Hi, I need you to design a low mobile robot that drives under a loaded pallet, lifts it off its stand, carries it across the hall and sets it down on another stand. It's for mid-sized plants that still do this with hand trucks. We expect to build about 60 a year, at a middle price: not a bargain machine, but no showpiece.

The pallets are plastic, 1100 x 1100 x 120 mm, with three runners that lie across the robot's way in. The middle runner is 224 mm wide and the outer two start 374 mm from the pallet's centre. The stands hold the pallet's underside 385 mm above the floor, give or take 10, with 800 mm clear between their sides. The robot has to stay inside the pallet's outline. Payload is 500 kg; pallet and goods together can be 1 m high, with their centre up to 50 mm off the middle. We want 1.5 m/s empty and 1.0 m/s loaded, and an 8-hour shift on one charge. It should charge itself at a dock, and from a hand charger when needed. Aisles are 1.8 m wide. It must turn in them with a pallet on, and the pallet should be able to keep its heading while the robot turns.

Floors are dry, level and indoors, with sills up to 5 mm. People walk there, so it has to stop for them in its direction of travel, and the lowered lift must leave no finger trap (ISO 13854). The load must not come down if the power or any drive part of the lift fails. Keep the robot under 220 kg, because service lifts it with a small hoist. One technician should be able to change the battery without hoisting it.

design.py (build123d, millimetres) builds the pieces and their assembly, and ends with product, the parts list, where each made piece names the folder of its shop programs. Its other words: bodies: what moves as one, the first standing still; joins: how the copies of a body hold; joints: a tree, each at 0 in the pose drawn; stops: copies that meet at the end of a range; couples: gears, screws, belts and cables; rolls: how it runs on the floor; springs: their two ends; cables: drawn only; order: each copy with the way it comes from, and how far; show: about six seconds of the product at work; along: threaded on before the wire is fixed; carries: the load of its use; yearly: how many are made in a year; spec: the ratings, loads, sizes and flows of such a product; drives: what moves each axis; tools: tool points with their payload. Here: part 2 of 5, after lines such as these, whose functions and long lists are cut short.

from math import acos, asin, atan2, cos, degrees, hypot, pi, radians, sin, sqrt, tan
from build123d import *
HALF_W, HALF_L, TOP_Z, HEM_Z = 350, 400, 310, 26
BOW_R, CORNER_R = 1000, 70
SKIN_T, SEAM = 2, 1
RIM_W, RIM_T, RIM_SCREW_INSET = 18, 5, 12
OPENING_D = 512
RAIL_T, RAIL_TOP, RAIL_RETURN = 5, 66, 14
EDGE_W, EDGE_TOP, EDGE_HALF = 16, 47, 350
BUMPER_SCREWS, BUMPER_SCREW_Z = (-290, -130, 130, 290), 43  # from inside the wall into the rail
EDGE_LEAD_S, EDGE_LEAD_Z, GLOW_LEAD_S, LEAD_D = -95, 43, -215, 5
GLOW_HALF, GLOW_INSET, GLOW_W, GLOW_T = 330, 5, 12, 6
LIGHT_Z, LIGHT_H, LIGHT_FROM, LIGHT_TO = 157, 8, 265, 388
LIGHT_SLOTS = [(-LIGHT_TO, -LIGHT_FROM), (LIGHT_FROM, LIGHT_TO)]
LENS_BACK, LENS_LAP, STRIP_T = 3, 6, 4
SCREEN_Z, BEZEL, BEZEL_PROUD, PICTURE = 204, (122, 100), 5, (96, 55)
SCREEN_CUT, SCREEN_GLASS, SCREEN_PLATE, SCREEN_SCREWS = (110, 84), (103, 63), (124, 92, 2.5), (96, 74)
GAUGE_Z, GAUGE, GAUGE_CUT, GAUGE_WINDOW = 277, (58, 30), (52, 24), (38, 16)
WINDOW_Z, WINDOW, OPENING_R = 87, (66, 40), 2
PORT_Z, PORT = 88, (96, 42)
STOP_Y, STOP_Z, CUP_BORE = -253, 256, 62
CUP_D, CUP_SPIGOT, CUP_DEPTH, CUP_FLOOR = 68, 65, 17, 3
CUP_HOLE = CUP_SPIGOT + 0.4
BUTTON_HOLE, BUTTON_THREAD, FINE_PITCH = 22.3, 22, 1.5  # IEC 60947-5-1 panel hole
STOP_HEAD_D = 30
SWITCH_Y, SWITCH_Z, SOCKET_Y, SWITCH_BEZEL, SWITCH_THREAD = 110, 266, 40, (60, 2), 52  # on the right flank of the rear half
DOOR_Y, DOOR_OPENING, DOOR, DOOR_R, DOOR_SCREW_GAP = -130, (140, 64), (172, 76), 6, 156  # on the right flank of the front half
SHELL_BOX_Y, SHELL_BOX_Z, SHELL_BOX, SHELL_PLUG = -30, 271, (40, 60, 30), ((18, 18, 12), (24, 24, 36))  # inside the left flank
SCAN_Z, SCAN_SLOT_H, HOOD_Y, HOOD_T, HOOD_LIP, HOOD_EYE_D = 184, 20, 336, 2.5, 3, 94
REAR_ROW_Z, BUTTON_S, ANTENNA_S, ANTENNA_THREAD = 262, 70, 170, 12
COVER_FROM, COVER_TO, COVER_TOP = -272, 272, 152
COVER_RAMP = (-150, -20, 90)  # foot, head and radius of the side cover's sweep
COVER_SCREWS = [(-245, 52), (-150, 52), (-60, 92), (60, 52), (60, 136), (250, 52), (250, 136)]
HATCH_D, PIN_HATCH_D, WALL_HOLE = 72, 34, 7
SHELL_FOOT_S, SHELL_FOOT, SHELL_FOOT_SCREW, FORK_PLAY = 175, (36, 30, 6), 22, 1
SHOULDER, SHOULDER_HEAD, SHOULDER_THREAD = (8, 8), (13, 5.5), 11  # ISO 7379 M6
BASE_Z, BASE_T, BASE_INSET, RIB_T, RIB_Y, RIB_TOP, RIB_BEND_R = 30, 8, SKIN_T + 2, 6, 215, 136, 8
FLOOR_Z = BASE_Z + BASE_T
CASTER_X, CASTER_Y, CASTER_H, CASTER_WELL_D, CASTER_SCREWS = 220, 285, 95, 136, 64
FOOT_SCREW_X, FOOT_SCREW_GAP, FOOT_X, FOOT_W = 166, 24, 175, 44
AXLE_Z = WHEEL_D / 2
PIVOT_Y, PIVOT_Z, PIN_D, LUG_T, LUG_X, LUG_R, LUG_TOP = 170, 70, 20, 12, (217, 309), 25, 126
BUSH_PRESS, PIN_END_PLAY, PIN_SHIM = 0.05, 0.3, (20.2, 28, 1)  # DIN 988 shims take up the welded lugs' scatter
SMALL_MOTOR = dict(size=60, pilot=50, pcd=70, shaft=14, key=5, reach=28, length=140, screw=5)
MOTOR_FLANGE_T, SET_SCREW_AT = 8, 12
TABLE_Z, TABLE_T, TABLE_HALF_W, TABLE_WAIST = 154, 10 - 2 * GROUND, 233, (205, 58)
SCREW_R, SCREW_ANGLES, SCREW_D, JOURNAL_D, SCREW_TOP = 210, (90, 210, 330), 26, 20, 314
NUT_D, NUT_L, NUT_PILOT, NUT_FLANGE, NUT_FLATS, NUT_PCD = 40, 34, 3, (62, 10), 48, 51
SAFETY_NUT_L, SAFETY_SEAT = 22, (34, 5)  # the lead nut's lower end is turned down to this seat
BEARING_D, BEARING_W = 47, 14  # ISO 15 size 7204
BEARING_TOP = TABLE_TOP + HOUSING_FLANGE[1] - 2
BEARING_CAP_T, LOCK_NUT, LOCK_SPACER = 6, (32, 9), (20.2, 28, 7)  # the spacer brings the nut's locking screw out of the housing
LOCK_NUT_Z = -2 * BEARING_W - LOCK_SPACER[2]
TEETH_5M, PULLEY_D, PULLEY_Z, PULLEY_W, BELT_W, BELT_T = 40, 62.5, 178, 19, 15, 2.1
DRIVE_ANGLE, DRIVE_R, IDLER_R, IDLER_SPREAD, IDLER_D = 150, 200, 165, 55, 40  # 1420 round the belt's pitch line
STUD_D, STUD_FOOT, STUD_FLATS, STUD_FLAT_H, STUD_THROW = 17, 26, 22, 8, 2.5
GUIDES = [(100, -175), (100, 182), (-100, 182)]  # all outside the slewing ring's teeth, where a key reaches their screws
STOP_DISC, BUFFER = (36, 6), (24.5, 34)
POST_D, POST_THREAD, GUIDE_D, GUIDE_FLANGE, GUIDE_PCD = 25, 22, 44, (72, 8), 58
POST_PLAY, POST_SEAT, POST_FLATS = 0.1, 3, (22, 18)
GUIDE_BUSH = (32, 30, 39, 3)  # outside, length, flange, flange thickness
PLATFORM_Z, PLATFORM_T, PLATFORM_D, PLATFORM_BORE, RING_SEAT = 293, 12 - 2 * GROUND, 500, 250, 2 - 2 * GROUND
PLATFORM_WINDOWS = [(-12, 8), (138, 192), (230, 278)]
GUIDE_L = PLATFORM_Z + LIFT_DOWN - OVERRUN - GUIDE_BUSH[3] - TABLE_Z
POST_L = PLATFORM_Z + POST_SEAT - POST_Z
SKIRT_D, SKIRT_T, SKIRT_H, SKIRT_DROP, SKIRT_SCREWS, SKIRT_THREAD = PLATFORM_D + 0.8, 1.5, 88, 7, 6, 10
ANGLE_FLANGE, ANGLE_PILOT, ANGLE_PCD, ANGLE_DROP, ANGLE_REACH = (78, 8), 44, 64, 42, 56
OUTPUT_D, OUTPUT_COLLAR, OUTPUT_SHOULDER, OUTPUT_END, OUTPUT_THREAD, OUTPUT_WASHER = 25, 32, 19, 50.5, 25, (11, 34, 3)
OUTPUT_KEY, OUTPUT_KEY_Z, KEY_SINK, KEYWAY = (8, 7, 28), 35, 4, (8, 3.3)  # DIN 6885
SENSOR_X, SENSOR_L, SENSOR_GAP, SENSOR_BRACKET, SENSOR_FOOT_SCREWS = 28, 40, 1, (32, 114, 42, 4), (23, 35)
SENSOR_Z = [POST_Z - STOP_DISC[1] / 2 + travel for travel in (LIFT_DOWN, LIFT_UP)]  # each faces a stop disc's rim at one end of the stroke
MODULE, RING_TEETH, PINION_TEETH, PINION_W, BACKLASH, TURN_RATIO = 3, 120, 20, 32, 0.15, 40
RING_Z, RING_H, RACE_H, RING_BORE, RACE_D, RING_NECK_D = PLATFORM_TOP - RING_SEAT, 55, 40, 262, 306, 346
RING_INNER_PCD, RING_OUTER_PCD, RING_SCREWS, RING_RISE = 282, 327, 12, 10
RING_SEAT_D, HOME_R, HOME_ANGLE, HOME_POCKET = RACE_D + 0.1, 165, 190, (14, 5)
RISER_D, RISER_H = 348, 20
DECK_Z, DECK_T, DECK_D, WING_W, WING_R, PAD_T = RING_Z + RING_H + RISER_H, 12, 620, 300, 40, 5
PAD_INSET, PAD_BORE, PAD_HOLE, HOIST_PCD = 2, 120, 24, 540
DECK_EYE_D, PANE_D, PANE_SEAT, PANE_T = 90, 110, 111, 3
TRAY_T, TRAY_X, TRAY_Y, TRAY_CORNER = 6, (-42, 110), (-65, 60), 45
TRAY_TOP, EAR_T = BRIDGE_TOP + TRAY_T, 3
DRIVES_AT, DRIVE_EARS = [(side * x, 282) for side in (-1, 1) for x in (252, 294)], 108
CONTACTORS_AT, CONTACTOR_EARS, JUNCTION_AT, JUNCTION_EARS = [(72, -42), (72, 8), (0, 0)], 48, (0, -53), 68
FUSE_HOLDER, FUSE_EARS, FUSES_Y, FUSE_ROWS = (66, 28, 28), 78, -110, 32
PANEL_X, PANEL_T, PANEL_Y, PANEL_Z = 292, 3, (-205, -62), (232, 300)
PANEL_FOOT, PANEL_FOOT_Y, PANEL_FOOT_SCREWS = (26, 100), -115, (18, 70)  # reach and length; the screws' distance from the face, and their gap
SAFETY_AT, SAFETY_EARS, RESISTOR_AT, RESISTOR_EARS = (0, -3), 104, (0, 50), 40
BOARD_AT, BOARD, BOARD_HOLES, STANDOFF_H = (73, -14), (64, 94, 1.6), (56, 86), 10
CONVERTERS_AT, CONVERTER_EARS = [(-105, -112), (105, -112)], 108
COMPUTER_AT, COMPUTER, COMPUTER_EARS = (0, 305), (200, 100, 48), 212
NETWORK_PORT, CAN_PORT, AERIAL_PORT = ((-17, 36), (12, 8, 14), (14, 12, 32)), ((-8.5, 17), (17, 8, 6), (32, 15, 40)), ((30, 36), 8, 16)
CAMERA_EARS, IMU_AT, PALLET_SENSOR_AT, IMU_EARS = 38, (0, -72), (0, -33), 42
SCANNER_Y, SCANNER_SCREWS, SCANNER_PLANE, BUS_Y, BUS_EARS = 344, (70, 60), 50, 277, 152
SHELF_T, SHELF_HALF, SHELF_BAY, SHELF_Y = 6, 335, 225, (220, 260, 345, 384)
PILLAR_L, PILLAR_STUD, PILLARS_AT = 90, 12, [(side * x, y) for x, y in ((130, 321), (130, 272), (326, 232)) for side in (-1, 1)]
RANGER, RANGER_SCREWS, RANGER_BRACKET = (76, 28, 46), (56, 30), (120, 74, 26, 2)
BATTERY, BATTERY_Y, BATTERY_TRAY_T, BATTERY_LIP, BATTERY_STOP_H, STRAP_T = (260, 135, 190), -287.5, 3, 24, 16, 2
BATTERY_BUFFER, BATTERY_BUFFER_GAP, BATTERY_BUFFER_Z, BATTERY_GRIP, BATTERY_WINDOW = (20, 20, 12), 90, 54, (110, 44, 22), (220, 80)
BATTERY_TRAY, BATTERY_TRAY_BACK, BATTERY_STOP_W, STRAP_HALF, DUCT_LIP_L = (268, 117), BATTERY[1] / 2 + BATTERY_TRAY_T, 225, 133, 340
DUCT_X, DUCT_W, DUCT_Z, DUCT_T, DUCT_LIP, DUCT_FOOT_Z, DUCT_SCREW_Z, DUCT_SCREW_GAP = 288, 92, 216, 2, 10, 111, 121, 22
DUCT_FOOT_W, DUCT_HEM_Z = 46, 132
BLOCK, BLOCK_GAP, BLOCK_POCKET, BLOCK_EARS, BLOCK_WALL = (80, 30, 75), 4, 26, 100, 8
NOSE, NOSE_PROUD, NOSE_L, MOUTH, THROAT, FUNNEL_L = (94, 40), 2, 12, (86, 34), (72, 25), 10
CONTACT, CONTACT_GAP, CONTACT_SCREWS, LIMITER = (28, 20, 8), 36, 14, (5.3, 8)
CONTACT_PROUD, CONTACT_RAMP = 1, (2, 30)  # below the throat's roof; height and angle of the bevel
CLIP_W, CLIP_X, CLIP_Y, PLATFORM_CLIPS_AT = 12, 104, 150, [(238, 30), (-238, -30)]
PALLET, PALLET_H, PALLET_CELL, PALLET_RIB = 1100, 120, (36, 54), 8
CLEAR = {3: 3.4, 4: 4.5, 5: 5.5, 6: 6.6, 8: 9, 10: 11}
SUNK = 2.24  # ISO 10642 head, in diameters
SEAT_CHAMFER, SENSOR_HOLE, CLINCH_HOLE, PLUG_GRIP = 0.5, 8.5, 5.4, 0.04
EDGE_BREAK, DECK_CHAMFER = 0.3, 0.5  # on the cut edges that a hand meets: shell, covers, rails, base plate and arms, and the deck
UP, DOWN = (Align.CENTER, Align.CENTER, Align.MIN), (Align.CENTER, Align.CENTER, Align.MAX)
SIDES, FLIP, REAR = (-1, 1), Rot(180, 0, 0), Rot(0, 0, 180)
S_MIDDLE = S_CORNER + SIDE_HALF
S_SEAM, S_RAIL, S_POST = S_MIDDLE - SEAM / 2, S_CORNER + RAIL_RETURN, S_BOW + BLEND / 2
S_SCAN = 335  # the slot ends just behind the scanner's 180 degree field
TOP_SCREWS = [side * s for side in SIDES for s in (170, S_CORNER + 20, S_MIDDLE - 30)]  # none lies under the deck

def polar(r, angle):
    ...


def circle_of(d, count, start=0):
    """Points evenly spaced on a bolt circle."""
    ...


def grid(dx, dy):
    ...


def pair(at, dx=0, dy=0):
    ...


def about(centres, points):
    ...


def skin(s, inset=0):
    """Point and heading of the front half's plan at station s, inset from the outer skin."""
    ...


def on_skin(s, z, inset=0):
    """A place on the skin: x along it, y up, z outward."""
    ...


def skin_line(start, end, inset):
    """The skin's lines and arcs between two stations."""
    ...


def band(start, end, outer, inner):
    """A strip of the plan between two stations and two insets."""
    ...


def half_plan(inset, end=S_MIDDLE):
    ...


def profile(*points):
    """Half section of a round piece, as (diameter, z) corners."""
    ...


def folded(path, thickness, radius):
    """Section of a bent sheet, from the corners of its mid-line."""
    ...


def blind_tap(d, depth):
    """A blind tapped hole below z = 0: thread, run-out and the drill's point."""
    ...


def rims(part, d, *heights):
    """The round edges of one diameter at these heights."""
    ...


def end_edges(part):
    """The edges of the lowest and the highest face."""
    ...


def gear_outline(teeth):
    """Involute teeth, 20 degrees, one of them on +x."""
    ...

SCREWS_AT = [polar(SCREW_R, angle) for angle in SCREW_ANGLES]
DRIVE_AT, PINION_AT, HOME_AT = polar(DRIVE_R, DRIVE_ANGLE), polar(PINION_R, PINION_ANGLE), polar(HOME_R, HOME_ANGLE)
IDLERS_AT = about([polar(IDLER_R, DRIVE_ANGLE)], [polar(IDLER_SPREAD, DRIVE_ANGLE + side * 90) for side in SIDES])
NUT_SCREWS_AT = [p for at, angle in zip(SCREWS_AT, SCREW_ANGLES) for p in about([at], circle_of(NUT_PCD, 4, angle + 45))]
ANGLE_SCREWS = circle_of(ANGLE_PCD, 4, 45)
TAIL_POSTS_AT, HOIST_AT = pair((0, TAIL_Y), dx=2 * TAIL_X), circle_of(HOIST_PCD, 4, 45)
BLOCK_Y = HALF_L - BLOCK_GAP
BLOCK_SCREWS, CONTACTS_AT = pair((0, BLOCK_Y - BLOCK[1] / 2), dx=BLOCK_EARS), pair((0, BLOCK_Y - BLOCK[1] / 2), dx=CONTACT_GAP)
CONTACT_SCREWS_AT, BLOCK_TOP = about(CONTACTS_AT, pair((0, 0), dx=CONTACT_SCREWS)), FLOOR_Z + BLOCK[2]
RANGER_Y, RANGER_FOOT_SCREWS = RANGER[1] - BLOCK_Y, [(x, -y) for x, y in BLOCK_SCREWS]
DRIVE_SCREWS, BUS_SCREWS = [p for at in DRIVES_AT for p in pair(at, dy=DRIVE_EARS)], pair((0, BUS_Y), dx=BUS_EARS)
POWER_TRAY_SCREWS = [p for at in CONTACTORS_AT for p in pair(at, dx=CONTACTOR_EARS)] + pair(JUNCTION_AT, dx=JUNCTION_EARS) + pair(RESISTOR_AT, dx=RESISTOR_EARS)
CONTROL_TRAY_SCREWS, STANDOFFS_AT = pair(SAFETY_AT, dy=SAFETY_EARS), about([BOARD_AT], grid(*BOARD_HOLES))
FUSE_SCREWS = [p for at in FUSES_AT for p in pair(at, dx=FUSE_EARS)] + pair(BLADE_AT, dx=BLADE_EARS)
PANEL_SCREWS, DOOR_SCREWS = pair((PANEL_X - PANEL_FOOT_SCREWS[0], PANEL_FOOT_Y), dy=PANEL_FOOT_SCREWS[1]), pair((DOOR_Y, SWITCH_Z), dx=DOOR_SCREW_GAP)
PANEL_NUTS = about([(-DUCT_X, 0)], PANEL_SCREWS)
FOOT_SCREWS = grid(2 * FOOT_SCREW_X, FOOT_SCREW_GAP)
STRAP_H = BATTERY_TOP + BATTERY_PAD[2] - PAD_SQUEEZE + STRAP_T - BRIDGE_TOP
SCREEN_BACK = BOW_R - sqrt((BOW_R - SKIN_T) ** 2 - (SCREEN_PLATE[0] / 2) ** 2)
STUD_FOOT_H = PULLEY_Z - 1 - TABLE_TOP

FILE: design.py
def make_bearing_outer():
    with BuildPart() as ring:
        revolve(profile((38, 0), (BEARING_D, 0), (BEARING_D, BEARING_W), (38, BEARING_W), (38, 11), (31.04, 11), (31.04, 3), (38, 3)), Axis.Z)
        chamfer(rims(ring, BEARING_D, 0, BEARING_W), 1)
    return ring.part


def make_bearing_inner():
    with BuildPart() as ring:
        revolve(profile((JOURNAL_D, 0), (32, 0), (32, 2.98), (31, 2.98), (31, 11.02), (32, 11.02), (32, BEARING_W), (JOURNAL_D, BEARING_W)), Axis.Z)
    return ring.part


def make_lead_screw():
    """Bought with its end machined; z = 0 is the top of the upper bearing."""
    shoulder, top, end = PULLEY_Z + PULLEY_W - BEARING_TOP, SCREW_TOP - BEARING_TOP, LOCK_NUT_Z - LOCK_NUT[1] - 3
    with BuildPart() as screw:
        revolve(profile((0, end), (JOURNAL_D, end), (JOURNAL_D, shoulder), (SCREW_D, shoulder), (SCREW_D, top), (0, top)), Axis.Z)
        chamfer(rims(screw, JOURNAL_D, end) + rims(screw, SCREW_D, top), 0.8)
        with BuildSketch(Plane.YZ.offset(JOURNAL_D / 2 - 3.5)):
            with Locations((0, 15)):
                SlotOverall(20, 6, rotation=90)
        extrude(amount=6, mode=Mode.SUBTRACT)
    return screw.part


def make_lead_nut():
    """The load presses the platform on its flange, which is screwed on from above. The thread's flanks have 0.2 of play."""
    with BuildPart() as nut:
        with BuildSketch():
            Circle(NUT_FLANGE[0] / 2)
            Rectangle(NUT_FLANGE[0] + 2, NUT_FLATS, mode=Mode.INTERSECT)
            with Locations(*circle_of(NUT_PCD, 4, 45)):
                Circle(6 / 2, mode=Mode.SUBTRACT)
        extrude(amount=-NUT_FLANGE[1])
        Cylinder(NUT_D / 2, NUT_L - SAFETY_SEAT[1], align=DOWN)
        Cylinder((SAFETY_SEAT[0] + BUSH_PRESS) / 2, NUT_L, align=DOWN)
        Cylinder(NUT_D / 2 - 0.05, NUT_PILOT, align=UP)
        chamfer(nut.edges().group_by(Axis.Z)[-1], SEAT_CHAMFER)
        Hole(SCREW_D / 2 + 0.1)
    return nut.part


def make_safety_nut():
    """Its top, z = 0, bears on the lead nut's shoulder. Its thread has 1 mm more play, so it carries only when the lead nut's has worn or stripped."""
    (seat, depth), bore = SAFETY_SEAT, SCREW_D + 0.2
    floor = -depth - 0.5
    with BuildPart() as nut:
        revolve(profile((bore, -SAFETY_NUT_L), (NUT_D, -SAFETY_NUT_L), (NUT_D, 0), (seat, 0), (seat, floor), (bore, floor)), Axis.Z)
        chamfer(rims(nut, seat, 0), SEAT_CHAMFER)
    return nut.part


def make_lock_nut():
    with BuildPart() as nut:
        with BuildSketch():
            Circle(LOCK_NUT[0] / 2)
            Circle(JOURNAL_D / 2, mode=Mode.SUBTRACT)
            with PolarLocations(LOCK_NUT[0] / 2, 4):
                Rectangle(4, 4, mode=Mode.SUBTRACT)
        extrude(amount=-LOCK_NUT[1])
    return nut.part


def make_key(width, height, length):
    """Parallel key, standing along z with its back on x = 0."""
    with BuildPart() as key:
        with BuildSketch(Plane.YZ):
            SlotOverall(length, width, rotation=90)
        extrude(amount=height)
    return key.part


def make_pulley(bore, keyway, hub, below, above):
    """Flanged HTD 5M pulley with a DIN 6885 keyway; its hub stands out below and above."""
    with BuildPart() as pulley:
        with BuildSketch():
            Circle(PULLEY_D / 2)
            with PolarLocations(PULLEY_D / 2 - 0.6, TEETH_5M):
                Circle(1.55, mode=Mode.SUBTRACT)
        extrude(amount=PULLEY_W)
        with Locations((0, 0, 0), (0, 0, PULLEY_W - 1.2)):
            Cylinder(PULLEY_D / 2 + 2.5, 1.2, align=UP)
        with Locations((0, 0, -below)):
            Cylinder(hub / 2, below + PULLEY_W + above, align=UP)
        Hole(bore / 2)
        Box(bore / 2 + keyway[1], keyway[0], 100, align=(Align.MIN, Align.CENTER, Align.CENTER), mode=Mode.SUBTRACT)
    return pulley.part


def belt_outline(grow):
    """The belt's path round screws, idlers and drive pulley. The idlers run on its back."""
    toothed, plain = PULLEY_D / 2 + grow, grow - IDLER_D / 2 - BELT_T
    wheels = [(SCREWS_AT[0], toothed), (IDLERS_AT[0], plain), (DRIVE_AT, toothed), (IDLERS_AT[1], plain), (SCREWS_AT[1], toothed), (SCREWS_AT[2], toothed)]
    normals = []
    for (a, ra), (b, rb) in zip(wheels, wheels[1:] + wheels[:1]):
        span = Vector(b) - Vector(a)
        normals.append(degrees(atan2(span.Y, span.X) - acos((ra - rb) / span.length)))
    on = lambda k, angle: Vector(wheels[k % 6][0]) + Vector(polar(wheels[k % 6][1], angle))
    with BuildSketch() as sketch:
        with BuildLine():
            for k, (_, r) in enumerate(wheels):
                wrap = (normals[k] - normals[k - 1]) % 360 - 360 * (r < 0)
                ThreePointArc(*[on(k, normals[k - 1] + wrap * share) for share in (0, 0.5, 1)])
                Line(on(k, normals[k]), on(k + 1, normals[k]))
        make_face()
    return sketch.sketch


def make_belt():
    """For a new belt, deck and top covers come off; then the screws of posts and lead nuts are driven from above, and the platform lifts off with ring and pinion in mesh."""
    with BuildPart() as belt:
        extrude(belt_outline(BELT_T), BELT_W, dir=(0, 0, 1))
        extrude(belt_outline(0), BELT_W, dir=(0, 0, 1), mode=Mode.SUBTRACT)
    return belt.part


def make_idler_stud():
    """Its screw hole is eccentric: a spanner on the flats sets the belt's tension."""
    d, top = STUD_D - 0.03, STUD_FOOT_H + PULLEY_W + 1.7
    with BuildPart() as stud:
        Cylinder(STUD_FOOT / 2, STUD_FOOT_H, align=UP)
        Cylinder(d / 2, top, align=UP)
        chamfer(rims(stud, d, top), 0.6)
        with Locations(*[(0, side * (STUD_FLATS / 2 + 2), 0) for side in SIDES]):
            Box(STUD_FOOT, 4, STUD_FLAT_H, align=UP, mode=Mode.SUBTRACT)
        with Locations((STUD_THROW, 0)):
            Hole(CLEAR[6] / 2)
    return stud.part


def make_idler_sleeve():
    with BuildPart() as sleeve:
        revolve(profile((STUD_D, 0), (23, 0), (23, 4), (30, 4), (30, PULLEY_W - 2), (23, PULLEY_W - 2), (23, PULLEY_W + 2), (STUD_D, PULLEY_W + 2)), Axis.Z)
    return sleeve.part


def make_idler_roller():
    with BuildPart() as roller:
        revolve(profile((27, 1), (IDLER_D, 1), (IDLER_D, PULLEY_W + 1), (27, PULLEY_W + 1), (27, PULLEY_W - 1.95), (30.04, PULLEY_W - 1.95), (30.04, 3.95), (27, 3.95)), Axis.Z)
    return roller.part


def make_guide_housing():
    d, bottom = GUIDE_D - 0.04, -TABLE_T
    with BuildPart() as housing:
        with Locations((0, 0, bottom)):
            Cylinder(d / 2, GUIDE_L, align=UP)
        Cylinder(GUIDE_FLANGE[0] / 2, GUIDE_FLANGE[1], align=UP)
        Hole(GUIDE_BUSH[0] / 2)
        chamfer(rims(housing, d, bottom, bottom + GUIDE_L) + rims(housing, GUIDE_BUSH[0], bottom, bottom + GUIDE_L), 0.6)
        with Locations(*circle_of(GUIDE_PCD, 3, 90)):
            Hole(CLEAR[6] / 2)
    return housing.part


def make_guide_post():
    """A spanner holds it by the flats under the platform."""
    flats, length = POST_FLATS
    with BuildPart() as post:
        Cylinder((POST_D - POST_PLAY) / 2, POST_L, align=UP)
        chamfer(post.edges().filter_by(GeomType.CIRCLE), 1)
        with Locations(*[(0, side * (flats / 2 + 2), POST_L) for side in SIDES]):
            Box(POST_D, 4, length, align=DOWN, mode=Mode.SUBTRACT)
        with Locations(Pos(0, 0, POST_L), FLIP):
            add(blind_tap(10, POST_THREAD), mode=Mode.SUBTRACT)
    return post.part


def make_stop_disc():
    with BuildPart() as disc:
        Cylinder(STOP_DISC[0] / 2, STOP_DISC[1], align=UP)
        Hole(CLEAR[10] / 2)
    return disc.part


def make_lift_platform():
    mid = (PLATFORM_D / 2 + RING_NECK_D / 2) / 2 - 2
    with BuildPart() as platform:
        with BuildSketch():
            Circle(PLATFORM_D / 2)
            Circle(PLATFORM_BORE / 2, mode=Mode.SUBTRACT)
            for start, end in PLATFORM_WINDOWS:
                with BuildLine(mode=Mode.PRIVATE) as window:
                    CenterArc((0, 0), mid, start, end - start)
                SlotArc(window.edge(), 44, mode=Mode.SUBTRACT)
        extrude(amount=PLATFORM_T)
        with Locations((0, 0, PLATFORM_T)):
            Hole(RING_SEAT_D / 2, RING_SEAT)
        holes = [(NUT_D, SCREWS_AT), (ANGLE_PILOT, [PINION_AT]), (CLEAR[10], GUIDES), (CLEAR[6], about([PINION_AT], ANGLE_SCREWS) + NUT_SCREWS_AT), (4, PLATFORM_CLIPS_AT)]
        for d, points in holes + [(8, circle_of(RING_INNER_PCD, RING_SCREWS)), (SENSOR_HOLE, [HOME_AT])]:
            with Locations(*points):
                Hole(d / 2)
        with Locations(*GUIDES):
            Cylinder(POST_D / 2, POST_SEAT, align=UP, mode=Mode.SUBTRACT)
        chamfer(rims(platform, RING_SEAT_D, PLATFORM_T) + rims(platform, NUT_D, 0) + rims(platform, POST_D, 0), SEAT_CHAMFER)
        with Locations(*round_skirt(PLATFORM_D / 2, PLATFORM_T / 2)):
            add(blind_tap(4, SKIRT_THREAD), mode=Mode.SUBTRACT)
    return platform.part


def round_skirt(r, z):
    """The places of the skirt's screws, z outward."""
    return [Rot(0, 0, k * 360 / SKIRT_SCREWS) * Plane.YZ.offset(r).location * Pos(0, z) for k in range(SKIRT_SCREWS)]


def make_skirt():
    with BuildPart() as skirt:
        Cylinder(SKIRT_D / 2 + SKIRT_T, SKIRT_H, align=UP)
        Hole(SKIRT_D / 2)
        with Locations(*round_skirt(SKIRT_D / 2, SKIRT_DROP + PLATFORM_T / 2)):
            Hole(CLEAR[4] / 2, 5)
    return skirt.part


def make_angle_reducer():
    """Right-angle reducer: its output rises from the flange face z = 0, its motor lies along +x."""
    motor, inlet = SMALL_MOTOR, Plane.YZ.offset(ANGLE_REACH).location * Pos(0, -ANGLE_DROP)
    with BuildPart() as case:
        with BuildSketch(Plane.XY.offset(-ANGLE_FLANGE[1])):
            RectangleRounded(66, 66, 12)
        extrude(amount=-66)
        Cylinder(ANGLE_FLANGE[0] / 2, ANGLE_FLANGE[1], align=DOWN)
        Cylinder(ANGLE_PILOT / 2 - 0.015, 5, align=UP)
        chamfer(case.edges().group_by(Axis.Z)[-1], 0.8)
        with BuildSketch(Plane(inlet)):
            RectangleRounded(motor["size"], motor["size"], 5)
        extrude(amount=-30)
        revolve(profile((0, 5), (OUTPUT_COLLAR + 0.04, 5), (OUTPUT_COLLAR + 0.04, -8), (38.04, -8), (38.04, -66), (0, -66)), Axis.Z, mode=Mode.SUBTRACT)
        with Locations(inlet):
            Hole(motor["pilot"] / 2, 4)
            Hole(12.02, ANGLE_REACH - 14)
            with Locations(*circle_of(motor["pcd"], 4, 45)):
                Hole(motor["screw"] / 2, 12)
        with Locations((ANGLE_REACH - SET_SCREW_AT, 0, -ANGLE_DROP)):
            Hole(3, motor["size"])
        with Locations(*ANGLE_SCREWS):
            Hole(6 / 2, 14)
    return case.part


def make_angle_reducer_output():
    with BuildPart() as shaft:
        revolve(profile((0, -65.95), (38, -65.95), (38, -8.05), (OUTPUT_COLLAR, -8.05), (OUTPUT_COLLAR, OUTPUT_SHOULDER), (OUTPUT_D - 0.02, OUTPUT_SHOULDER), (OUTPUT_D - 0.02, OUTPUT_END), (0, OUTPUT_END)), Axis.Z)
        with BuildSketch(Plane.YZ.offset(OUTPUT_D / 2 - KEY_SINK)):
            with Locations((0, OUTPUT_KEY_Z)):
                SlotOverall(OUTPUT_KEY[2], OUTPUT_KEY[0], rotation=90)
        extrude(amount=OUTPUT_KEY[1], mode=Mode.SUBTRACT)
        with Locations((0, 0, OUTPUT_END)):
            Hole(10 / 2, OUTPUT_THREAD)
    return shaft.part


def make_sensor_bracket():
    width, height, foot, t = SENSOR_BRACKET
    with BuildPart() as bracket:
        extrude(Plane.XZ * folded([(t / 2, height), (t / 2, t / 2), (foot, t / 2)], t, t), width / 2, both=True)
        with Locations(*[(x, 0) for x in SENSOR_FOOT_SCREWS]):
            Hole(CLEAR[5] / 2)
        with Locations(Plane.YZ), Locations(*[(0, z - FLOOR_Z) for z in SENSOR_Z]):
            Hole(SENSOR_HOLE / 2, t)
    return bracket.part


# ---------------------------------------------------------------- turntable


def make_inner_race():
    with BuildPart() as race:
        revolve(profile((RING_BORE, 0), (RACE_D, 0), (RACE_D, 19), (RACE_D + 10, 24), (RACE_D, 29), (RACE_D, RACE_H), (RING_BORE, RACE_H)), Axis.Z)
        with Locations(*circle_of(RING_INNER_PCD, RING_SCREWS)):
            Hole(CLEAR[8] / 2)
    return race.part


def make_geared_race():
    with BuildPart() as race:
        revolve(profile((RACE_D + 1, RING_RISE), (RING_NECK_D, RING_RISE), (RING_NECK_D, RING_H), (RACE_D + 1, RING_H), (RACE_D + 1, 28.55), (RACE_D + 10.1, 24), (RACE_D + 1, 19.45)), Axis.Z)
        with Locations(*[(x, y, RING_H) for x, y in circle_of(RING_OUTER_PCD, RING_SCREWS)]):
            Hole(8 / 2, 18)
        with Locations((*HOME_AT, RING_RISE)):
            Hole(HOME_POCKET[0] / 2, HOME_POCKET[1])  # the home switch sees this pocket
        teeth = gear_outline(RING_TEETH).make_holes([Wire.make_circle(RING_NECK_D / 2 - 0.5)])
        extrude(Pos(0, 0, RING_RISE) * teeth, RACE_H - RING_RISE, dir=(0, 0, 1), clean=False)
    return race.part


def make_pinion():
    with BuildPart() as pinion:
        extrude(gear_outline(PINION_TEETH), PINION_W, dir=(0, 0, 1))
        Hole(OUTPUT_D / 2)
        chamfer(rims(pinion, OUTPUT_D, 0, PINION_W), SEAT_CHAMFER)
        Box(OUTPUT_D / 2 + KEYWAY[1], KEYWAY[0], PINION_W, align=(Align.MIN, Align.CENTER, Align.MIN), mode=Mode.SUBTRACT)  # DIN 6885 keyway
    return pinion.part


def make_deck_riser():
    """The deck's screws clamp it on the geared race."""
    with BuildPart() as riser:
        Cylinder(RISER_D / 2, RISER_H, align=UP)
        Hole(RACE_D / 2)
        with Locations(*circle_of(RING_OUTER_PCD, RING_SCREWS)):
            Hole(CLEAR[8] / 2)
    return riser.part


def deck_outline(inset):
    """A disc with two wings. These end over the bumper rails, so a safety edge has all its travel before the deck touches anything,
    and reach 31 mm under the pallet's outer runners. The upper camera's code centres the robot before the pallet is lifted."""
    with BuildSketch() as sketch:
        Rectangle(WING_W - 2 * inset, PALLET)
        for side in SIDES:
            with Locations((0, side * (BOW_R - HALF_L))):
                Circle(BOW_R + RAIL_T - inset, mode=Mode.INTERSECT)
        fillet([v for v in sketch.vertices() if abs(v.X) > 1], WING_R - inset)
        Circle(DECK_D / 2 - inset)
        fillet([v for v in sketch.vertices() if abs(abs(v.X) - WING_W / 2 + inset) < 1e-3 and abs(v.Y) < DECK_D / 2], WING_R + inset)
    return sketch.sketch

def make_deck():
    """Its four M10 threads take the eye bolts by which the empty robot is hoisted."""
    with BuildPart() as deck:
        extrude(deck_outline(0), DECK_T, dir=(0, 0, 1))
        with Locations((0, 0, DECK_T)):
            CounterBoreHole(DECK_EYE_D / 2, PANE_SEAT / 2, PANE_T)
            chamfer(end_edges(deck), DECK_CHAMFER)
            with Locations(*circle_of(RING_OUTER_PCD, RING_SCREWS)):
                CounterSinkHole(CLEAR[8] / 2, SUNK * 8 / 2, counter_sink_angle=90)
        with Locations(*HOIST_AT):
            Hole(10 / 2)
    return deck.part


def make_deck_pad():
    with BuildPart() as pad:
        extrude(deck_outline(PAD_INSET), PAD_T, dir=(0, 0, 1))
        Hole(PAD_BORE / 2)
        with Locations(*circle_of(RING_OUTER_PCD, RING_SCREWS), *HOIST_AT):
            Hole(PAD_HOLE / 2)
    return pad.part


def make_deck_window():
    with BuildPart() as pane:
        Cylinder(PANE_D / 2, PANE_T, align=UP)
    return pane.part


# ---------------------------------------------------------------- shell


def side_station(y):
    """The station on a straight side at this distance from the robot's middle."""
    return S_MIDDLE - abs(y)


def make_wall(end):
    """The rolled wall that both ends share; end is -1 for the front and 1 for the rear."""
    with BuildPart() as wall:
        extrude(Plane.XY.offset(HEM_Z) * band(-S_SEAM, S_SEAM, 0, SKIN_T), TOP_Z - SKIN_T - HEM_Z, dir=(0, 0, 1))
        chamfer(end_edges(wall) + wall.edges().filter_by(Axis.Z).group_by(Axis.Y)[-1], EDGE_BREAK)
        for start, stop in LIGHT_SLOTS:
            extrude(Plane.XY.offset(LIGHT_Z) * band(start, stop, -2, 4), LIGHT_H / 2, both=True, mode=Mode.SUBTRACT)
            chamfer(opening_edges(wall, start, stop, LIGHT_Z, LIGHT_H), EDGE_BREAK)
        for s, z, d in wall_holes(end):
            with Locations(on_skin(s, z)):
                Hole(d / 2, 6)
        with Locations(*cup_seats(end)):
            CounterSinkHole(CUP_HOLE / 2, CUP_HOLE / 2 + EDGE_BREAK, 6, counter_sink_angle=90)
    return wall.part


def cup_seats(end):
    """Where a wall takes its stop cups."""
    return CUPS[:2] if end < 0 else [REAR * CUPS[2]]


def opening_edges(wall, start, stop, z, height):
    """The outer edges of an opening in a wall, between two stations."""
    plan = Wire(skin_line(start - 1, stop + 1, 0))
    on_rim = lambda point: abs(point.Z - z) < height / 2 + 1e-3 and plan.distance_to((point.X, point.Y, 0)) < 1e-3
    return [edge for edge in wall.edges() if all(on_rim(edge @ share) for share in (0, 0.5, 1))]


def wall_holes(end):
    """Round holes of a wall, as station, height and diameter."""
    holes = [(s, BUMPER_SCREW_Z, CLEAR[4]) for s in BUMPER_SCREWS] + [(EDGE_LEAD_S, EDGE_LEAD_Z, LEAD_D)]
    sides = [(y, z, WALL_HOLE) for y, z in COVER_SCREWS if y * end > 0] + [(0, AXLE_Z, HATCH_D)]
    if end < 0:
        sides += [(STOP_Y, STOP_Z, CUP_HOLE)]
        holes += [(side_station(y), z, CLINCH_HOLE) for y, z in DOOR_SCREWS]
    else:
        sides += [(PIVOT_Y, PIVOT_Z, PIN_HATCH_D)]
        holes += [(-side_station(SWITCH_Y), SWITCH_Z, SWITCH_THREAD + 0.4), (-side_station(SOCKET_Y), SWITCH_Z, BUTTON_HOLE), (0, REAR_ROW_Z, CUP_HOLE)]
        holes += [(side * s, REAR_ROW_Z, d) for side in SIDES for s, d in ((BUTTON_S, BUTTON_HOLE), (ANTENNA_S, ANTENNA_THREAD + 0.4))]
    return holes + [(side * side_station(y), z, d) for side in SIDES for y, z, d in sides]


FRONT_OPENINGS = [(SCREEN_Z, SCREEN_CUT[0] + 0.6, SCREEN_CUT[1] + 0.6), (GAUGE_Z, GAUGE_CUT[0] + 0.4, GAUGE_CUT[1] + 0.4), (WINDOW_Z, *WINDOW)]


def make_front_wall():
    """The front half is the battery's cover: with its six side screws out it slides off, top cover and all, and one plug parts its leads."""
    with BuildPart() as wall:
        add(make_wall(-1))
        for z, width, height in FRONT_OPENINGS:
            with BuildSketch(Plane(on_skin(0, z))):
                RectangleRounded(width, height, OPENING_R)
            extrude(amount=-8, mode=Mode.SUBTRACT)
        with BuildSketch(Plane(on_skin(side_station(DOOR_Y), SWITCH_Z))):
            RectangleRounded(*DOOR_OPENING, DOOR_R)
        extrude(amount=-SKIN_T, mode=Mode.SUBTRACT)
        chamfer(opening_edges(wall, -WINDOW[0] / 2, WINDOW[0] / 2, WINDOW_Z, WINDOW[1]), EDGE_BREAK)
    return wall.part


def make_fuse_door():
    """It is reached with a pallet on, and without power."""
    with BuildPart() as door:
        with BuildSketch():
            RectangleRounded(*DOOR, DOOR_R)
        extrude(amount=SKIN_T)
        with Locations(*pair((0, 0), dx=DOOR_SCREW_GAP)):
            Hole(CLEAR[4] / 2)
    return door.part


def make_shell_box():
    """The front half's leads end in it. Its back is z = 0, and its socket looks along +x."""
    length, height, depth = SHELL_BOX
    with BuildPart() as box:
        with BuildSketch():
            RectangleRounded(length, height, 3)
        extrude(amount=-depth)
        with Locations(SHELL_SOCKET):
            add(plug_nose(*SHELL_PLUG[0]), mode=Mode.SUBTRACT)
    return box.part


def make_rear_wall():
    with BuildPart() as wall:
        add(make_wall(1))
        extrude(Plane.XY.offset(SCAN_Z) * band(-S_SCAN, S_SCAN, -2, 4), SCAN_SLOT_H / 2, both=True, mode=Mode.SUBTRACT)
        chamfer(opening_edges(wall, -S_SCAN, S_SCAN, SCAN_Z, SCAN_SLOT_H), EDGE_BREAK)
        with BuildSketch(Plane(on_skin(0, PORT_Z))):
            RectangleRounded(*PORT, OPENING_R)
        extrude(amount=-8, mode=Mode.SUBTRACT)
        chamfer(opening_edges(wall, -PORT[0] / 2, PORT[0] / 2, PORT_Z, PORT[1]), EDGE_BREAK)
    return wall.part


def make_scanner_hood():
    """One half of the niche behind the scanner's slot: it keeps fingers and dirt out, and cables out of the beam."""
    outside, inside, half = half_plan(SKIN_T), half_plan(SKIN_T + HOOD_T), SCAN_SLOT_H / 2
    behind = (Align.CENTER, Align.MIN, Align.CENTER)
    with BuildPart() as hood:
        extrude(outside, half + HOOD_T + HOOD_LIP, both=True)
        for side in SIDES:
            extrude(Pos(0, 0, side * (half + HOOD_T)) * inside, HOOD_LIP, dir=(0, 0, side), mode=Mode.SUBTRACT)
        with Locations((0, -HOOD_Y)):
            Box(2 * HALF_W, HALF_L, 2 * SCAN_SLOT_H, align=behind, mode=Mode.SUBTRACT)
        with Locations((0, -HOOD_Y - HOOD_T - HALF_L)):
            Box(2 * HALF_W, HALF_L, SCAN_SLOT_H, align=behind, mode=Mode.SUBTRACT)
        with Locations((0, -SCANNER_Y)):
            Hole(HOOD_EYE_D / 2)
            Box(HOOD_EYE_D, HOOD_EYE_D, 2 * SCAN_SLOT_H, align=behind, mode=Mode.SUBTRACT)
        split(bisect_by=Plane.YZ.offset(SEAM / 2))
    return hood.part


def make_shell_foot():
    """Welded inside the wall: the shell half rests by two of them on the base plate, and their forks slide under shoulder screws. Turned over, it serves the other side."""
    width, depth, t = SHELL_FOOT
    (x, y, _), fork = skin(SHELL_FOOT_S, SHELL_FOOT_SCREW), SHOULDER[0] + FORK_PLAY
    with BuildPart() as foot:
        with BuildSketch() as outline:
            add(band(SHELL_FOOT_S - width / 2, SHELL_FOOT_S + width / 2, SKIN_T, SKIN_T + depth))
            with Locations((x, y + depth / 2 - FORK_PLAY)):
                SlotCenterToCenter(depth, fork, rotation=90, mode=Mode.SUBTRACT)
            chamfer([v for v in outline.vertices() if abs(v.X - x) < fork and v.Y > y + FORK_PLAY], 2)
        extrude(amount=t / 2, both=True)
    return foot.part


def make_shell_rim():
    with BuildPart() as rim:
        extrude(band(-S_SEAM, S_SEAM, SKIN_T, SKIN_T + RIM_W), RIM_T, dir=(0, 0, 1))
        with Locations(*[skin(s, RIM_SCREW_INSET)[:2] for s in TOP_SCREWS]):
            Hole(4 / 2)
    return rim.part


def make_top_cover():
    with BuildPart() as cover:
        extrude(half_plan(0, S_SEAM), SKIN_T, dir=(0, 0, 1))
        Hole(OPENING_D / 2)
        with Locations(*[skin(s, RIM_SCREW_INSET)[:2] for s in TOP_SCREWS]):
            Hole(CLEAR[4] / 2)
    return cover.part


def make_side_cover():
    """Drawn flat like the side rail. It closes the openings for wheel screws and arm pin."""
    foot, head, radius = COVER_RAMP
    with BuildPart() as cover:
        with BuildSketch() as outline:
            with BuildLine():
                Polyline((COVER_FROM, HEM_Z), (COVER_TO, HEM_Z), (COVER_TO, COVER_TOP), (head, COVER_TOP), (foot, RAIL_TOP), (COVER_FROM, RAIL_TOP), close=True)
            make_face()
            fillet([v for v in outline.vertices() if round(v.X) in (foot, head)], radius)
            fillet([v for v in outline.vertices() if round(v.X) in (COVER_FROM, COVER_TO)], 3)
        extrude(amount=SKIN_T, dir=(0, 0, 1))
        with Locations(*COVER_SCREWS):
            Hole(CLEAR[5] / 2)
    return cover.part


def make_bumper_rail():
    with BuildPart() as rail:
        extrude(Plane.XY.offset(HEM_Z) * band(-S_RAIL, S_RAIL, -RAIL_T, 0), RAIL_TOP - HEM_Z, dir=(0, 0, 1))
        with Locations(*[on_skin(s, BUMPER_SCREW_Z) for s in BUMPER_SCREWS]):
            Hole(4 / 2, RAIL_T + 1)
        with Locations(on_skin(EDGE_LEAD_S, EDGE_LEAD_Z)):
            Hole(LEAD_D / 2, RAIL_T + 1)
    return rail.part


def make_safety_edge():
    with BuildPart() as edge:
        extrude(Plane.XY.offset(HEM_Z) * band(-EDGE_HALF, EDGE_HALF, -RAIL_T - EDGE_W, -RAIL_T), EDGE_TOP - HEM_Z, dir=(0, 0, 1))
        nose = [e @ 0.5 + (0, 0, z) for z in (HEM_Z, EDGE_TOP) for e in skin_line(-EDGE_HALF, EDGE_HALF, -RAIL_T - EDGE_W)]
        fillet([edge.edges().sort_by_distance(p)[0] for p in nose], 4)
    return edge.part


def make_underglow_strip():
    with BuildPart() as strip:
        extrude(band(-GLOW_HALF, GLOW_HALF, GLOW_INSET, GLOW_INSET + GLOW_W), GLOW_T, dir=(0, 0, -1))
    return strip.part


def make_corner_lens():
    with BuildPart() as lens:
        extrude(band(LIGHT_FROM - LENS_LAP, LIGHT_TO + LENS_LAP, SKIN_T, SKIN_T + LENS_BACK), LIGHT_H / 2 + LENS_LAP, both=True)
        extrude(band(LIGHT_FROM + 2.5, LIGHT_TO - 2.5, -1, SKIN_T), LIGHT_H / 2 - 0.3, both=True)
    return lens.part


def make_corner_light():
    with BuildPart() as strip:
        extrude(band(LIGHT_FROM, LIGHT_TO, SKIN_T + LENS_BACK, SKIN_T + LENS_BACK + STRIP_T), 5, both=True)
    return strip.part


def make_screen_bezel():
    """Its back follows the bow; its collar reaches through the wall to the screen's plate."""
    with BuildPart() as bezel:
        with BuildSketch(Plane.XY.offset(BEZEL_PROUD)):
            RectangleRounded(*BEZEL, 4)
        extrude(amount=-10)
        chamfer(bezel.edges().group_by(Axis.Z)[-1], 1)
        with Locations((0, 0, -BOW_R)):
            Cylinder(BOW_R, 2 * BEZEL[1], rotation=(90, 0, 0), mode=Mode.SUBTRACT)
        with BuildSketch(Plane.XY.offset(-SCREEN_BACK)):
            RectangleRounded(*SCREEN_CUT, 2)
        extrude(amount=SCREEN_BACK + 1)
        Box(*PICTURE, 20, mode=Mode.SUBTRACT)
        with Locations((0, 0, BEZEL_PROUD - 2)):
            Box(SCREEN_GLASS[0] + 1, SCREEN_GLASS[1] + 1, 20, align=DOWN, mode=Mode.SUBTRACT)
        with Locations(*[(x, y, -SCREEN_BACK) for x, y in grid(*SCREEN_SCREWS)]):
            Hole(2.3 / 2, 7.6)
    return bezel.part


def make_touch_screen():
    with BuildPart() as screen:
        with BuildSketch():
            RectangleRounded(*SCREEN_PLATE[:2], 3)
            with Locations(*grid(*SCREEN_SCREWS)):
                Circle(1.6, mode=Mode.SUBTRACT)
        extrude(amount=-SCREEN_PLATE[2])
        Box(*SCREEN_GLASS, SCREEN_BACK + BEZEL_PROUD - 2.5, align=UP)
        Box(112, 64, 24, align=DOWN)
    return screen.part


def make_battery_gauge():
    with BuildPart() as gauge:
        with BuildSketch():
            RectangleRounded(*GAUGE, 2)
        extrude(amount=2.5)
        with BuildSketch():
            RectangleRounded(*GAUGE_CUT, 2)
        extrude(amount=-18)
        x = GAUGE_CUT[0] / 2
        with BuildSketch(Plane.XZ):
            Polygon((-x, -8), (x, -8), (x + 0.8, -2.4), (-x - 0.8, -2.4), align=None)
        extrude(amount=4, both=True)
        Box(*GAUGE_WINDOW, 2.5, align=UP, mode=Mode.SUBTRACT)
    return gauge.part


def make_gauge_display():
    with BuildPart() as glass:
        Box(*GAUGE_WINDOW, 1.8, align=UP)
    return glass.part


def make_stop_cup():
    """Welded into the wall from inside and painted with it. It leaves 16 mm all round the button's head for the fingers that twist it."""
    with BuildPart() as cup:
        Cylinder(CUP_SPIGOT / 2, SKIN_T, align=DOWN)
        with Locations((0, 0, -SKIN_T)):
            Cylinder(CUP_D / 2, CUP_DEPTH - SKIN_T, align=DOWN)
        CounterBoreHole(BUTTON_HOLE / 2, CUP_BORE / 2, CUP_DEPTH - CUP_FLOOR)
        chamfer(rims(cup, CUP_BORE, 0) + rims(cup, CUP_D, -CUP_DEPTH), 0.5)
        chamfer(rims(cup, CUP_SPIGOT, 0), EDGE_BREAK)
    return cup.part


def make_ring_nut(thread, outside, height):
    with BuildPart() as nut:
        with BuildSketch():
            Circle(outside / 2)
            Circle(thread / 2, mode=Mode.SUBTRACT)
            with PolarLocations(outside / 2 + 1, 8):
                Circle(2.2, mode=Mode.SUBTRACT)
        extrude(amount=-height)
    return nut.part


def make_stop_button():
    """Its head stands 6 mm out of the cup, more than it travels, so a flat hand latches it; a twist releases it."""
    with BuildPart() as button:
        revolve(profile((0, -38), (20, -38), (20, -14), (BUTTON_THREAD, -14), (BUTTON_THREAD, 0), (29, 0), (29, 6), (22, 6), (22, 11), (STOP_HEAD_D, 11), (STOP_HEAD_D, 20), (0, 20)), Axis.Z)
        fillet(rims(button, STOP_HEAD_D, 20), 3)
    return button.part


def make_reset_button():
    with BuildPart() as button:
        revolve(profile((0, -34), (20, -34), (20, -14), (BUTTON_THREAD, -14), (BUTTON_THREAD, 0), (29, 0), (27, 4), (20, 4), (20, 3), (0, 3)), Axis.Z)
    return button.part


def make_release_switch():
    with BuildPart() as switch:
        add(make_reset_button())
        with BuildSketch(Plane.XY.offset(3)):
            SlotOverall(18, 5, rotation=90)
        extrude(amount=10)
    return switch.part


def make_charge_socket():
    """Drawn with its cap on."""
    with BuildPart() as socket:
        revolve(profile((0, -24), (19, -24), (19, -14), (BUTTON_THREAD, -14), (BUTTON_THREAD, 0), (30, 0), (30, 2), (26, 2), (26, 8), (0, 8)), Axis.Z)
        fillet(rims(socket, 26, 8), 1.5)
    return socket.part


def make_main_switch():
    """Its grip stands in a dish, behind the bezel's face."""
    bezel, lip = SWITCH_BEZEL
    with BuildPart() as switch:
        revolve(profile((0, -40), (48, -40), (48, -16), (SWITCH_THREAD, -16), (SWITCH_THREAD, 0), (bezel, 0), (bezel - 2, lip), (45, lip), (43, -12), (0, -12)), Axis.Z)
        with BuildSketch(Plane.XY.offset(-12)):
            SlotOverall(38, 8, rotation=90)
        extrude(amount=13)
        with Locations(*[(x, y, -40) for x, y in pair((0, 0), dy=FUSE_ROWS)]):
            Cylinder(4, 8, align=DOWN)
    return switch.part


def make_antenna():
    with BuildPart() as antenna:
        Cylinder(22, 12, align=UP)
        fillet(rims(antenna, 44, 12), 7)
        Cylinder(ANTENNA_THREAD / 2, 14, align=DOWN)
    return antenna.part


# ---------------------------------------------------------------- electrics


def make_tray(tapped):
    """An equipment tray about its caster's axis and its own mid-plane, with holes of these thread sizes."""
    with BuildPart() as tray:
        with BuildSketch() as outline:
            with Locations((TRAY_X[0], TRAY_Y[0])):
                Rectangle(TRAY_X[1] - TRAY_X[0], TRAY_Y[1] - TRAY_Y[0], align=(Align.MIN, Align.MIN))
            outer, *others = outline.vertices().sort_by_distance((TRAY_X[1], TRAY_Y[1], 0))
            fillet(others, 5)
            fillet(outline.vertices().sort_by_distance(outer)[0], TRAY_CORNER)
        extrude(amount=TRAY_T / 2, both=True)
        for d, points in {CLEAR[8]: grid(CASTER_SCREWS, CASTER_SCREWS), **tapped}.items():
            with Locations(*points):
                Hole(d / 2)
    return tray.part


def make_power_tray():
    return make_tray({4: POWER_TRAY_SCREWS})


def make_control_tray():
    return make_tray({4: CONTROL_TRAY_SCREWS, 3: STANDOFFS_AT})


def hat(half, height, t):
    """Section of a strap that stands with both feet on the caster bridges."""
    x = half - t / 2
    return folded([(-FOOT_X, t / 2), (-x, t / 2), (-x, height - t / 2), (x, height - t / 2), (x, t / 2), (FOOT_X, t / 2)], t, t)


def make_battery_strap():
    with BuildPart() as strap:
        extrude(Plane.XZ * hat(STRAP_HALF, STRAP_H, STRAP_T), FOOT_W / 2, both=True)
        with Locations(*FOOT_SCREWS):
            Hole(CLEAR[5] / 2)
    return strap.part


def make_rear_shelf():
    """It stands on pillars over the arms' casters, and carries scanner, bus block and the four drives. Cables rise through the bay in its front edge."""
    front, bay, back, nose = SHELF_Y
    half = [(SHELF_BAY, bay), (SHELF_BAY, front), (SHELF_HALF, front), (SHELF_HALF, back - 40), (SHELF_HALF - 30, back), (100, back), (50, nose)]
    with BuildPart() as shelf:
        with BuildSketch():
            with BuildLine():
                FilletPolyline(*half, *[(-x, y) for x, y in reversed(half)], radius=5, close=True)
            make_face()
        extrude(amount=SHELF_T)
        for d, points in ((CLEAR[6], PILLARS_AT), (CLEAR[5], about([(0, SCANNER_Y)], grid(*SCANNER_SCREWS))), (4, DRIVE_SCREWS + BUS_SCREWS)):
            with Locations(*points):
                Hole(d / 2)
    return shelf.part


def make_obstacle_bracket():
    """The sensor's back lies on its face y = 0, and its foot points forward. Two buffers on its back hold the battery in its tray."""
    width, height, foot, t = RANGER_BRACKET
    with BuildPart() as bracket:
        extrude(Plane.YZ * folded([(t / 2, height), (t / 2, t / 2), (t - foot, t / 2)], t, t), width / 2, both=True)
        with Locations(*[(x, y - RANGER_Y) for x, y in RANGER_FOOT_SCREWS]):
            Hole(CLEAR[5] / 2)
        with Locations(Plane.XZ), Locations(*about([(0, WINDOW_Z - FLOOR_Z)], grid(*RANGER_SCREWS))):
            Hole(CLEAR[4] / 2, t)
    return bracket.part


def make_obstacle_sensor():
    """It looks along +z, through the dark opening under the screen."""
    width, depth, height = RANGER
    with BuildPart() as sensor:
        with BuildSketch():
            RectangleRounded(width, height, 3)
        extrude(amount=depth)
        with Locations((-12, 0, depth), (12, 0, depth)):
            Hole(7, 0.5)
        with Locations((-14, -16, depth)):
            Cone(4, 2, 2, align=UP)  # the screw of its front cover
        with Locations(*grid(*RANGER_SCREWS)):
            Hole(4 / 2, 8)
    return sensor.part


def make_cable_bridge():
    """The wheel arch, whose top is a cable trough; its legs are screwed to the ribs. The right one carries the fuse panel."""
    t, y, x, foot = DUCT_T, RIB_Y + DUCT_T / 2, DUCT_W / 2 + 1.5 * DUCT_T, DUCT_FOOT_Z - DUCT_Z
    with BuildPart() as bridge:
        extrude(Plane.YZ * folded([(-y, foot), (-y, -t / 2), (y, -t / 2), (y, foot)], t, t), DUCT_W / 2, both=True)
        extrude(Plane.XZ * folded([(-x, DUCT_LIP), (-x, -t / 2), (x, -t / 2), (x, DUCT_LIP)], t, t), DUCT_LIP_L / 2, both=True)
        with Locations(*[(side * (DUCT_W + DUCT_FOOT_W) / 2, 0, DUCT_HEM_Z - DUCT_Z) for side in SIDES]):
            Box(DUCT_W, 2 * HALF_L, DUCT_Z, align=DOWN, mode=Mode.SUBTRACT)
        with Locations(Plane.XZ), Locations(*pair((0, DUCT_SCREW_Z - DUCT_Z), dx=DUCT_SCREW_GAP)):
            Hole(CLEAR[5] / 2)
        with Locations(*PANEL_NUTS):
            Hole(CLINCH_HOLE / 2)
    return bridge.part


def make_fuse_panel():
    """It stands behind the fuse door, with its face on x = 0 and its foot on z = 0."""
    t, (reach, length), (near, far), (low, high) = PANEL_T, PANEL_FOOT, PANEL_Y, PANEL_Z
    with BuildPart() as panel:
        extrude(Plane.XZ.offset(-PANEL_FOOT_Y) * folded([(-t / 2, high - DUCT_Z), (-t / 2, t / 2), (-reach, t / 2)], t, t), length / 2, both=True)
        with BuildSketch(Plane.YZ), Locations(((near + far) / 2, (low + high) / 2 - DUCT_Z)):
            RectangleRounded(far - near, high - low, t)
        extrude(amount=-t)
        with Locations(*[(x - PANEL_X, y, t) for x, y in PANEL_SCREWS]):
            Hole(CLEAR[4] / 2, t)
        with Locations(Plane.YZ), Locations(*about([(0, -DUCT_Z)], FUSE_SCREWS)):
            Hole(CLINCH_HOLE / 2, t)
    return panel.part


def make_charge_block():
    """Its nose lines the wall's opening, so the dock's sprung tongue meets only plastic: the funnel leads it into the throat,
    under whose roof the two contacts lie. Its screws clamp through brass sleeves."""
    width, depth, height = BLOCK
    seat, face = height - BLOCK_WALL, -BLOCK_GAP - NOSE_PROUD
    middle, throat = PORT_Z - FLOOR_Z, seat - CONTACT[2] + CONTACT_PROUD - THROAT[1] / 2
    with BuildPart() as block:
        Box(width, depth, height, align=(Align.CENTER, Align.MIN, Align.MIN))
        with BuildSketch():
            with Locations((0, depth / 2)):
                SlotOverall(BLOCK_EARS + 18, 18)
        extrude(amount=BLOCK_WALL)
        with BuildSketch(Plane.XZ.offset(-face)), Locations((0, middle)):
            RectangleRounded(*NOSE, OPENING_R)
        extrude(amount=-NOSE_L)
        for y, z, size in ((face, middle, MOUTH), (face + FUNNEL_L, throat, THROAT)):
            with BuildSketch(Plane.XZ.offset(-y)), Locations((0, z)):
                Rectangle(*size)
        loft(mode=Mode.SUBTRACT)
        with Locations((0, 0, throat)):
            Box(THROAT[0], 2 * BLOCK_POCKET, THROAT[1], mode=Mode.SUBTRACT)
        with Locations(*[(x, BLOCK_Y - y, seat) for x, y in CONTACTS_AT]):
            Box(CONTACT[0] + 0.8, CONTACT[1] + 0.8, CONTACT[2], align=DOWN, mode=Mode.SUBTRACT)
        with Locations((0, depth / 2, 0)):
            Box(width - 12, depth - 10, 20, align=UP, mode=Mode.SUBTRACT)
        with Locations(*pair((0, depth / 2), dx=BLOCK_EARS)):
            Hole(LIMITER[1] / 2 + 0.2)
        with Locations(*[(x, BLOCK_Y - y, height) for x, y in CONTACT_SCREWS_AT]):
            Hole(LIMITER[1] / 2 + 0.2, BLOCK_WALL)
    return block.part


def make_charge_contact():
    """Its bevel starts above the throat's roof, and leads the tongue onto its face."""
    (rise, angle), front = CONTACT_RAMP, CONTACT[1] / 2
    with BuildPart() as contact:
        with BuildSketch():
            RectangleRounded(*CONTACT[:2], 2)
        extrude(amount=CONTACT[2])
        with BuildSketch(Plane.YZ):
            Polygon((front - rise / tan(radians(angle)), 0), (front, 0), (front, rise), align=None)
        extrude(amount=CONTACT[0], both=True, mode=Mode.SUBTRACT)
        with Locations(*pair((0, 0), dx=CONTACT_SCREWS)):
            Hole(5 / 2)
    return contact.part


def make_io_board():
    with BuildPart() as board:
        with BuildSketch():
            Rectangle(*BOARD[:2])
            with Locations(*grid(*BOARD_HOLES)):
                Circle(1.6, mode=Mode.SUBTRACT)
        extrude(amount=BOARD[2])
    return board.part


def make_standoff():
    with BuildPart() as standoff:
        with BuildSketch():
            RegularPolygon(2.75, 6, major_radius=False)
        extrude(amount=STANDOFF_H)
        Cylinder(1.5, 5, align=DOWN)
        with Locations((0, 0, STANDOFF_H)):
            Hole(1.5, 7)
    return standoff.part


def make_pillar():
    with BuildPart() as pillar:
        with BuildSketch():
            RegularPolygon(5, 6, major_radius=False)
        extrude(amount=PILLAR_L)
        Cylinder(6 / 2, PILLAR_STUD, align=DOWN)
        with Locations((0, 0, PILLAR_L)):
            Hole(6 / 2, 15)
    return pillar.part


def make_housed(length, width, height, ears, screw=4):
    """The case of a bought unit, lying along x, with a mounting ear at each end."""
    with BuildPart() as case:
        with BuildSketch():
            RectangleRounded(length, width, 2)
        extrude(amount=height)
        with BuildSketch():
            RectangleRounded(ears + 2.5 * screw, min(width, 16), 2)
            with Locations(*pair((0, 0), dx=ears)):
                Circle(CLEAR[screw] / 2, mode=Mode.SUBTRACT)
        extrude(amount=EAR_T)
    return case.part


def make_servo_drive():
    with BuildPart() as drive:
        add(make_housed(96, 32, 56, DRIVE_EARS))
        with Locations((0, 0, 56)), GridLocations(22, 1, 4, 1):
            Box(17, 14, 8, align=UP)
        with Locations((0, 0, 16)), Locations(*pair((0, 0), dy=32)), GridLocations(8, 1, 10, 1):
            Box(4, 6, 24, mode=Mode.SUBTRACT)
    return drive.part


def make_contactor():
    with BuildPart() as contactor:
        add(make_housed(20, 20, EAR_T, CONTACTOR_EARS))
        Cylinder(18, 48, align=UP)
        with Locations(*[(x, y, 48) for x, y in pair((0, 0), dx=18)]):
            Cylinder(4.5, 9, align=UP)
    return contactor.part


def make_fuse_holder(size, ears):
    """Drawn with its lid on, which covers fuse and lugs. A cable enters at each end."""
    length, width, height = size
    with BuildPart() as holder:
        add(make_housed(length, width, height - 8, ears))
        with BuildSketch(Plane.XY.offset(height - 8)):
            RectangleRounded(length - 4, width - 4, 2)
        extrude(amount=8)
    return holder.part


def make_junction_block():
    """One stud for each pole of the converters' supply, with a barrier between them."""
    with BuildPart() as block:
        add(make_housed(56, 20, 22, JUNCTION_EARS))
        with Locations(*[(x, y, 22) for x, y in pair((0, 0), dx=36)]):
            Cylinder(6, 6, align=UP)
        with Locations((0, 0, 22)):
            Box(3, 20, 10, align=UP)
    return block.part


def make_resistor():
    return make_housed(28, 15, 15, RESISTOR_EARS)


def make_safety_controller():
    with BuildPart() as controller:
        add(make_housed(92, 46, 66, SAFETY_EARS))
        with Locations((0, 0, 66)), GridLocations(22, 18, 4, 2):
            Box(19, 12, 8, align=UP)
    return controller.part


def make_converter():
    with BuildPart() as converter:
        add(make_housed(96, 64, 28, CONVERTER_EARS))
        with Locations((0, 0, 28)), GridLocations(1, 8, 1, 7):
            Box(60, 4, 12, mode=Mode.SUBTRACT)
    return converter.part


def plug_nose(width, height, length):
    """What enters a socket below z = 0. Two cut corners key it."""
    with BuildPart() as nose:
        with BuildSketch() as section:
            Rectangle(width, height)
            chamfer(section.vertices().group_by(Axis.Y)[0], 2)
        extrude(amount=-length)
    return nose.part


def make_plug(nose, body):
    """Its nose is a push fit across its width."""
    width, height, length = nose
    with BuildPart() as plug:
        with BuildSketch():
            RectangleRounded(*body[:2], 3)
        extrude(amount=body[2])
        add(plug_nose(width + PLUG_GRIP, height, length))
    return plug.part


def on_computer(side, port):
    """A port's place on one end of the computer, z outward."""
    y, z = port[0]
    return Plane((side * COMPUTER[0] / 2, y, z), (0, side, 0), (side, 0, 0)).location


def make_computer():
    """Its sockets are on its two ends, with 76 mm of room before the casters, and open to the back and to the shelf's bay."""
    with BuildPart() as computer:
        add(make_housed(*COMPUTER, COMPUTER_EARS))
        with Locations((0, 0, COMPUTER[2])), GridLocations(9, 1, 20, 1):
            Box(5, 80, 12, mode=Mode.SUBTRACT)
        for side in SIDES:
            for port in (NETWORK_PORT, CAN_PORT):
                with Locations(on_computer(side, port)):
                    add(plug_nose(*port[1]), mode=Mode.SUBTRACT)
            with Locations(on_computer(side, AERIAL_PORT)):
                Cylinder(AERIAL_PORT[1] / 2, AERIAL_PORT[2], align=UP)
    return computer.part


def make_bus_block():
    with BuildPart() as block:
        add(make_housed(140, 28, 20, BUS_EARS))
        with Locations((0, 0, 20)), GridLocations(23, 1, 6, 1):
            Box(19, 24, 6, align=UP)
    return block.part


def make_inertial_unit():
    return make_housed(32, 28, 14, IMU_EARS, 3)

def make_pallet_sensor():
    """It looks up beside the camera, through the deck's window, at the pallet's middle runner."""
    with BuildPart() as sensor:
        add(make_housed(32, 18, 48, IMU_EARS, 3))
        with Locations(*[(x, y, 48) for x, y in pair((0, 0), dx=14)]):
            Hole(5, 0.5)
    return sensor.part


def make_camera():
    with BuildPart() as camera:
        add(make_housed(29, 29, 34, CAMERA_EARS, 3))
        revolve(profile((0, 34), (22, 34), (22, 48), (30, 48), (30, 58), (16, 58), (16, 55), (0, 55)), Axis.Z)
    return camera.part


def make_scanner():
    with BuildPart() as scanner:
        with BuildSketch():
            RectangleRounded(100, 96, 20)
        extrude(amount=34)
        revolve(profile((0, 34), (78, 34), (88, 68), (90, 68), (90, 77), (84, 80), (0, 80)), Axis.Z)
        with Locations(*grid(*SCANNER_SCREWS)):
            Hole(5 / 2, 10)
    return scanner.part


def make_battery():
    """It is drawn out by the grip in its front. The block on top holds its sockets: power, hand charger and CAN."""
    width, height, depth = BATTERY_GRIP
    with BuildPart() as battery:
        Box(*BATTERY, align=UP)
        fillet(battery.edges(), 4)
        with Locations((80, -44, BATTERY[2])):
            Box(56, 26, 14, align=UP)
        with Locations(Plane.XZ.offset(BATTERY[1] / 2).location * Pos(0, BATTERY[2] - height)):
            Box(width, height, depth, align=DOWN, mode=Mode.SUBTRACT)
            Box(width, 10, 6, align=DOWN)
    return battery.part


def make_pad(size):
    with BuildPart() as pad:
        Box(*size, align=DOWN)
    return pad.part


def make_proximity_switch():
    with BuildPart() as switch:
        Cylinder(4, SENSOR_L, align=DOWN)
    return switch.part
